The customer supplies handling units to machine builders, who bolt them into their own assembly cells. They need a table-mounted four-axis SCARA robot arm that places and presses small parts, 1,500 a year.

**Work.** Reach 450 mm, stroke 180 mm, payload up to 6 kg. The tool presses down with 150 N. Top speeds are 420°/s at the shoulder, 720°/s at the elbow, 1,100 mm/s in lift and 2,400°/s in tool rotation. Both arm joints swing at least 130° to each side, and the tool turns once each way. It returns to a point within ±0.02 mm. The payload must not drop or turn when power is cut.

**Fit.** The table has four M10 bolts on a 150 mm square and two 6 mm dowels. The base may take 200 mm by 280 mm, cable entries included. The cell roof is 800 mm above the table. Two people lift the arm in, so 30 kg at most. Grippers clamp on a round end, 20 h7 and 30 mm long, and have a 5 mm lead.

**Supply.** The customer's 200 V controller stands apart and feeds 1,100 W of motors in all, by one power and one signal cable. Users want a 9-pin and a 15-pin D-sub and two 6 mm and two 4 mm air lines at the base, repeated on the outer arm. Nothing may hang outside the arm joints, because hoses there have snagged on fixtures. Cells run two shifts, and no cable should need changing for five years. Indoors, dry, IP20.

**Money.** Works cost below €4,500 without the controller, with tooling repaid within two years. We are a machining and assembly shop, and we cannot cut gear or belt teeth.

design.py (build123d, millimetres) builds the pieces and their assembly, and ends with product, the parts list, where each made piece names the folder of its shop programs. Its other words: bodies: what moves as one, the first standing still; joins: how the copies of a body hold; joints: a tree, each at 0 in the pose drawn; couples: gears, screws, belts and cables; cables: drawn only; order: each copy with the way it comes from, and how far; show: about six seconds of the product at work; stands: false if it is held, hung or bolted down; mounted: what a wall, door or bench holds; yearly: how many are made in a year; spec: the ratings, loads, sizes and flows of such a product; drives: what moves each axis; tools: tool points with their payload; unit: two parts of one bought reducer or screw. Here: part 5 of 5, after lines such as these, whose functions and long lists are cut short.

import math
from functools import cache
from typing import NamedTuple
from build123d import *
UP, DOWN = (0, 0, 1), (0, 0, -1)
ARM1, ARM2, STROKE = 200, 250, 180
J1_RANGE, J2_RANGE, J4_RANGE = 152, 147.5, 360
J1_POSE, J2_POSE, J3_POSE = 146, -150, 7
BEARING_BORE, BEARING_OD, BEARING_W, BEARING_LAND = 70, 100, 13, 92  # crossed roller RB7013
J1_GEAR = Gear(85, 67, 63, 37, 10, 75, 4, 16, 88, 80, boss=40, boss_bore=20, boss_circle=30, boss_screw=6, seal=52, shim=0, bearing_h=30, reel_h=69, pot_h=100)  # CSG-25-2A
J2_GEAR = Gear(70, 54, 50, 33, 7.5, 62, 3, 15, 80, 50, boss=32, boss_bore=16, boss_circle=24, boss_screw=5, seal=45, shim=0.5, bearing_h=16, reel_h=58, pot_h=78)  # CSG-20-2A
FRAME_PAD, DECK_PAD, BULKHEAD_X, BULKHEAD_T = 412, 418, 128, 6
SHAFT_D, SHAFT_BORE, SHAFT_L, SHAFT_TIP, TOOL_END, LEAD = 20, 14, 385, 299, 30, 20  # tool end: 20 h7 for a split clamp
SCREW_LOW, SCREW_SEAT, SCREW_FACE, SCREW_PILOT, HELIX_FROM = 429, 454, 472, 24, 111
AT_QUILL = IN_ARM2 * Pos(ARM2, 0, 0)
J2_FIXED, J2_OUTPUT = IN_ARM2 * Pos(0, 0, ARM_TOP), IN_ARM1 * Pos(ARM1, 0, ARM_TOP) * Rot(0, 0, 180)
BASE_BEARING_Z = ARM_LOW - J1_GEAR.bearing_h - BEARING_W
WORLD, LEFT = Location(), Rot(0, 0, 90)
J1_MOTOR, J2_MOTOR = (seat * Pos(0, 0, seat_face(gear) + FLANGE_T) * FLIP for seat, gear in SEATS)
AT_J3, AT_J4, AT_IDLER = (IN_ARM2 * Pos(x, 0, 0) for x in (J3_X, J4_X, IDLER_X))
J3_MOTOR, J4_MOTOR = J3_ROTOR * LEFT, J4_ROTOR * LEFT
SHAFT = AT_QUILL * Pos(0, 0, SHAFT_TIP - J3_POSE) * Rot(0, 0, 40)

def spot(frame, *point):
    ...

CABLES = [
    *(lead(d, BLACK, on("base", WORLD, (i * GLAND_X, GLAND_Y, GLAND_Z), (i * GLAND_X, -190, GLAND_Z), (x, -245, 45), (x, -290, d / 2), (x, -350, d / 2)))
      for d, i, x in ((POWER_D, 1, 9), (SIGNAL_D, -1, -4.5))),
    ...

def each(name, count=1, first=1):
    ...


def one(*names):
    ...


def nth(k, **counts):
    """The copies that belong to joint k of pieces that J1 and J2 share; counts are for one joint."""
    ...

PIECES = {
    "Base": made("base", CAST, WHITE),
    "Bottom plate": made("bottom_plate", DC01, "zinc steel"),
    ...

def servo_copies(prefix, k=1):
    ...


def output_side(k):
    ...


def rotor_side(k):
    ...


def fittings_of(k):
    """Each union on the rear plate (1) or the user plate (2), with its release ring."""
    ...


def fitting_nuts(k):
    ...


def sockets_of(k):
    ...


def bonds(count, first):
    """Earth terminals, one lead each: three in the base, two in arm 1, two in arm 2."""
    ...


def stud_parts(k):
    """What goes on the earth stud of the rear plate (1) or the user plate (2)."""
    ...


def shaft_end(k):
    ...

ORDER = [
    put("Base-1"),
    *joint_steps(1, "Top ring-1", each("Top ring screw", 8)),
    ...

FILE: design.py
BODIES = {
    "base": ["Base-1"],
    "J1 rotor": rotor_side(1),
    "arm 1": [*one("Arm 1", "Grip ring", "Vent pipe"), "J1 stop bolt-3", *output_side(1), *output_side(2), *each("End cap", 2), *each("End cap screw", 8), *each("Arm lid", 2),
              *each("Arm lid screw", 8), *each("J2 stop washer", 2), *each("J2 stop bolt", 2), *(copy for parts in bonds(2, 4) for copy in parts)],
    "arm 2": [*one("Arm 2 frame", "Elbow ring", "Stop spacer", "Arm 2 stop bolt", "J2 circular spline", "J2 motor flange", "J2 O-ring", "J2 stem seal", "Screw nut sleeve", "J3 motor plate",
                   "J3 motor", "J3 encoder", "J3 belt", "J4 motor plate", "J4 motor", "J4 encoder", "J4 first belt", "J4 second belt", "Idler housing", "Wave washer", "Hood", "Neck cap",
                   "Neck band", "Bottom cover", "User plate", "Lamp", "Lamp lens", "Lamp nut", "Brake release button", "Button nut", "Tool cable plug", "Arm spring plate", "Connector bracket",
                   "J2 wall tape", "J2 pot tape"), "Harness socket-3", *each("Harness plug", 3, 7),
              *nth(2, Roller_bearing_outer=1, Hub_seal=1, Motor_flange_screw=4, Jack_screw=4, Cable_spring=2, Spring_tie=2, Bundle_tie=2, Earth_stud=1), *stud_parts(2),
              "400 W motor-2", "400 W encoder-2", "Motor O-ring-2", *each("400 W motor screw", 4, 5), *each("Harness socket screw", 2, 5), *fitting_nuts(2),
              *(copy for parts in fittings_of(2) + sockets_of(2) + bonds(2, 6) for copy in parts),
              *nth(1, Elbow_ring_screw=8, J2_gear_screw=16, Nut_outer_ring=2, Spline_ring_screw=4, Screw_ring_screw=4, J3_motor_screw=4, J4_motor_screw=4, Brake=2, Brake_screw=4,
                   Idler_bearing_outer=2, Tension_washer=9, Tension_screw=6, Idler_screw=3, Hood_screw=4, Bottom_cover_screw=4, User_plate_screw=4, User_plate_nut=4, Thumb_screw=2,
                   Arm_spring_plate_screw=2, Connector_bracket_screw=2)],
    "J2 rotor": rotor_side(2),
    "spline nut": [*one("Spline nut", "Spline pulley"), *each("Spline pulley screw", 6)],
    "shaft": [*one("Spline shaft", "Hand plug"), *each("Stop collar", 2), *each("Collar screw", 2)],  # the plug only dangles on its cable
    "screw nut": [*one("Screw nut", "Screw pulley", "Stroke buffer"), *each("Screw pulley screw", 6)],
    "J3 rotor": [*one("J3 rotor", "J3 key", "J3 motor pulley", "Brake hub"), *each("J3 pulley rim", 2), *shaft_end(1)],
    "idler": [*one("Idler shaft", "Idler key", "J4 brake key", "Idler pinion", "Pinion rim", "Idler pulley", "Idler spacer"), *each("Idler bearing inner", 2), "Brake hub-2",
              *shaft_end(2), *one("Pinion washer", "Pinion screw")],
    "J4 rotor": [*one("J4 rotor", "J4 key", "J4 motor pulley"), *each("J4 pulley rim", 2), *shaft_end(3)],
}


def axis(name, on_body, moves, frame, z, kind="hinge", **more):
    return {"name": name, "type": kind, "on": on_body, "moves": moves, "at": spot(frame, 0, 0, z), "axis": list(UP), **more}


product = {
    "name": "SCARA robot, 450 mm reach, 6 kg",
    "yearly": 1500,
    "pieces": PIECES,
    "bodies": BODIES,
    "joins": [
        *([f"Hub dowel-{k}", f"J{k} output shaft-1", "press"] for k in (1, 2)), ["Vent pipe-1", "J2 output shaft-1", "press"],
        ["Hub seal-1", "Top ring-1", "press"], ["Hub seal-2", "Elbow ring-1", "press"], ["J1 stem seal-1", "Base-1", "press"], ["J2 stem seal-1", "Arm 2 frame-1", "press"],
        *([grommet, seat, "press"] for grommet, seat in zip(each("Slot grommet", 4), one("J1 output shaft", "Arm 1", "J2 output shaft", "Arm 1"))),
        *([f"{joint} motor pulley-1", f"{joint} pulley rim-{k}", "stake"] for joint in ("J3", "J4") for k in (1, 2)), ["Idler pinion-1", "Pinion rim-1", "stake"],
        *([ring, "Idler shaft-1", "press"] for ring in each("Idler bearing inner", 2)), ["Stroke buffer-1", "Screw pulley-1", "press"], ["Earth stud-2", "User plate-1", "press"],
        *([collar, "Spline shaft-1", "clamp"] for collar in each("Stop collar", 2)),
        *([part, "Connector plate-1", "press"] for part in [*each("Gland plate nut", 4), "Earth stud-1"]), ["Blanking plug-1", "Connector plate-1", "snap"],
        *([part, "Base spring plate-1", "press"] for part in each("Board standoff", 4)), *([nut, "Hood-1", "press"] for nut in each("User plate nut", 4)),
        *([tie, plate, "tie"] for k, plate in ((1, "Base spring plate-1"), (2, "Arm spring plate-1")) for tie in nth(k, Spring_tie=2, Bundle_tie=2)),
        *([f"Spring tie-{k}", f"Cable spring-{k}", "tie"] for k in (1, 2, 3, 4)), *([f"Saddle tie-{k}", f"Tie saddle-{k}", "tie"] for k in (1, 2)),
        *([f"J{k} {part} tape-1", casting, "glue"] for k, casting in ((1, "Base-1"), (2, "Arm 2 frame-1")) for part in ("wall", "pot")),
        *([plug, f"Harness socket-{k}", "snap"] for k in (1, 2, 3) for plug in nth(k, Harness_plug=3)),
        ["Battery tie-1", "Battery-1", "tie"], ["Battery tie-1", "Base spring plate-1", "tie"],
        ["Neck band-1", "Hood-1", "press"], ["Neck band-1", "Neck cap-1", "press"],  # the rubber is stretched over both
    ],
    "joints": [
        axis("J1", "base", "arm 1", WORLD, BASE_BEARING_Z + BEARING_W / 2, range=[-J1_RANGE - J1_POSE, J1_RANGE - J1_POSE]),
        axis("J2", "arm 1", "arm 2", J2_FIXED, J2_GEAR.bearing_h + BEARING_W / 2, range=[0, J2_RANGE - J2_POSE]),
        axis("J4", "arm 2", "spline nut", AT_QUILL, DECK_PAD, range=[-J4_RANGE, J4_RANGE]),
        axis("J3", "spline nut", "shaft", AT_QUILL, DECK_PAD, "slide", range=[J3_POSE - STROKE, J3_POSE]),
        axis("J1 rotor", "base", "J1 rotor", J1_MOTOR, -30),
        axis("J2 rotor", "arm 2", "J2 rotor", J2_MOTOR, -30),
        axis("screw nut", "arm 2", "screw nut", AT_QUILL, SCREW_SEAT),
        axis("J3 rotor", "arm 2", "J3 rotor", J3_MOTOR, -30),
        axis("idler", "arm 2", "idler", AT_IDLER, DECK_PAD),
        axis("J4 rotor", "arm 2", "J4 rotor", J4_MOTOR, -30),
    ],
    "couples": [
        {"follows": "J1 rotor", "drive": "J1", "ratio": -J1_GEAR.ratio, "between": one("J1 wave generator", "J1 flexspline"), "unit": True},
        {"follows": "J2 rotor", "drive": "J2", "ratio": J2_GEAR.ratio, "between": one("J2 wave generator", "J2 flexspline"), "unit": True},
        # The controller also turns the screw nut with J4, one for one, or the shaft would climb a lead each turn; only the lift is coupled here
        {"follows": "screw nut", "drive": "J3", "ratio": -360 / LEAD, "between": one("Screw nut", "Spline shaft"), "unit": True},
        {"follows": "J3 rotor", "drive": "screw nut", "between": one("J3 motor pulley", "Screw pulley"), "belt": "J3 belt-1"},
        {"follows": "idler", "drive": "J4", "between": one("Idler pinion", "Spline pulley"), "belt": "J4 second belt-1"},
        {"follows": "J4 rotor", "drive": "idler", "between": one("J4 motor pulley", "Idler pulley"), "belt": "J4 first belt-1"},
    ],
    # The motors are rated 1.27, 1.27, 0.64 and 0.32 N m and give three times that for a moment; 20 % is lost in the gears and 10 % in the belts. Top speeds are 5,160 to 6,000 rpm.
    # The controller holds J1 and J2 to what their gears bear: size 25-80 is rated 82 N m with 178 to start and stop, size 20-50 33 N m with 73.
    # With 6 kg, arm 2 has 0.81 kg m2 about J2, and its peak brings it to top speed in 0.14 s.
    # At their peaks the belts pull 126 and 112 N on 9 mm (180 allowed) and 378 N on 20 mm (400 allowed).
    "drives": [
        {"joint": "J1", "by": servo_copies("400 W", 1)[:2], "rated": 81, "peak": 170, "speed": 420},
        {"joint": "J2", "by": servo_copies("400 W", 2)[:2], "rated": 33, "peak": 73, "speed": 720},
        {"joint": "J3", "by": servo_copies("J3")[:2], "rated": 283, "peak": 848, "speed": 1100, "brake": True, "with": "J4"},
        {"joint": "J4", "by": servo_copies("J4")[:2], "rated": 4.3, "peak": 13, "speed": 2400, "brake": True},
    ],
    "tools": [{"on": "Spline shaft-1", "at": spot(SHAFT, 0, 0, 0), "payload_kg": 6}],
    # Rails, all but the last from the controller's cabinet, which holds their breaker and fuses:
    #   servo power 200 V three-phase, four amplifiers: J1 and J2 2.8 A (8.5 peak), J3 1.6 A (5), J4 0.9 A (2.8). The power cable's jacket ends in its gland;
    #     from there each motor has a black line of its own with its earth core, ETFE-insulated: 4 x 0.5 mm2 for J1 and J2, 4 x 0.3 mm2 for J3 and J4; 9 A poles
    #   24 V 0.6 A: J3 and J4 brakes (0.25 A each, a brake output each), brake release button (an input), lamp (by the lamp link and its own plug); from the signal cable, in the yellow line, 8 x 0.14 mm2
    #   5 V 0.4 A: four serial absolute encoders, each to its amplifier; from the signal cable, to J1 direct and to arm 2 in the grey line, 10 x 0.1 mm2, screened:
    #     a data pair for each of the three encoders, and a 5 V pair and a backup pair that they share
    #   3.6 V 0.2 mA: the cell, through the battery board's diode and 100 ohm limiter and its red leads, to J1's encoder, and by the middle bay of the signal socket
    #     and the backup link to the grey line's backup pair, for the encoders of J2, J3 and J4
    # Protective earth, one green lead to each terminal: the power cable to the base's earth bar; from the bar to the rear plate's stud and to arm 1; from there to arm 2, and on to the user plate's stud.
    # The stop button and the guard switch are on the controller: two channels drop the amplifiers' contactors and the brake outputs, so both brakes close.
    # User's services: 9 and 15 wires (30 V 1 A) and two 4 mm and two 6 mm tubes (0.59 MPa), from the connector plate to the user plate.
    "cables": CABLES,
    "order": ORDER,
    "show": [
        {"move": {"J1": -101, "J2": 80}, "seconds": 1.3},
        {"move": {"J3": -95}, "seconds": 0.5},
        {"move": {"J3": 0}, "seconds": 0.5},
        {"move": {"J1": -190, "J2": 200, "J4": 180}, "seconds": 1.3},
        {"move": {"J3": -95, "J4": 270}, "seconds": 0.6},
        {"move": {"J3": 0}, "seconds": 0.5},
        {"move": {"J1": 0, "J2": 0, "J4": 0}, "seconds": 1.5},
    ],
    "stands": False,
    "mounted": ["Base-1"],
    "spec": {"grams": 27000, "volts": 200, "watts": 1100, "ip": 20, "mates": [["Base-1", "holes 150"]],
             "loads": [{"on": "Spline shaft-1", "newtons": 150, "way": list(UP), "at": spot(SHAFT, 0, 0, 0)}]},
}
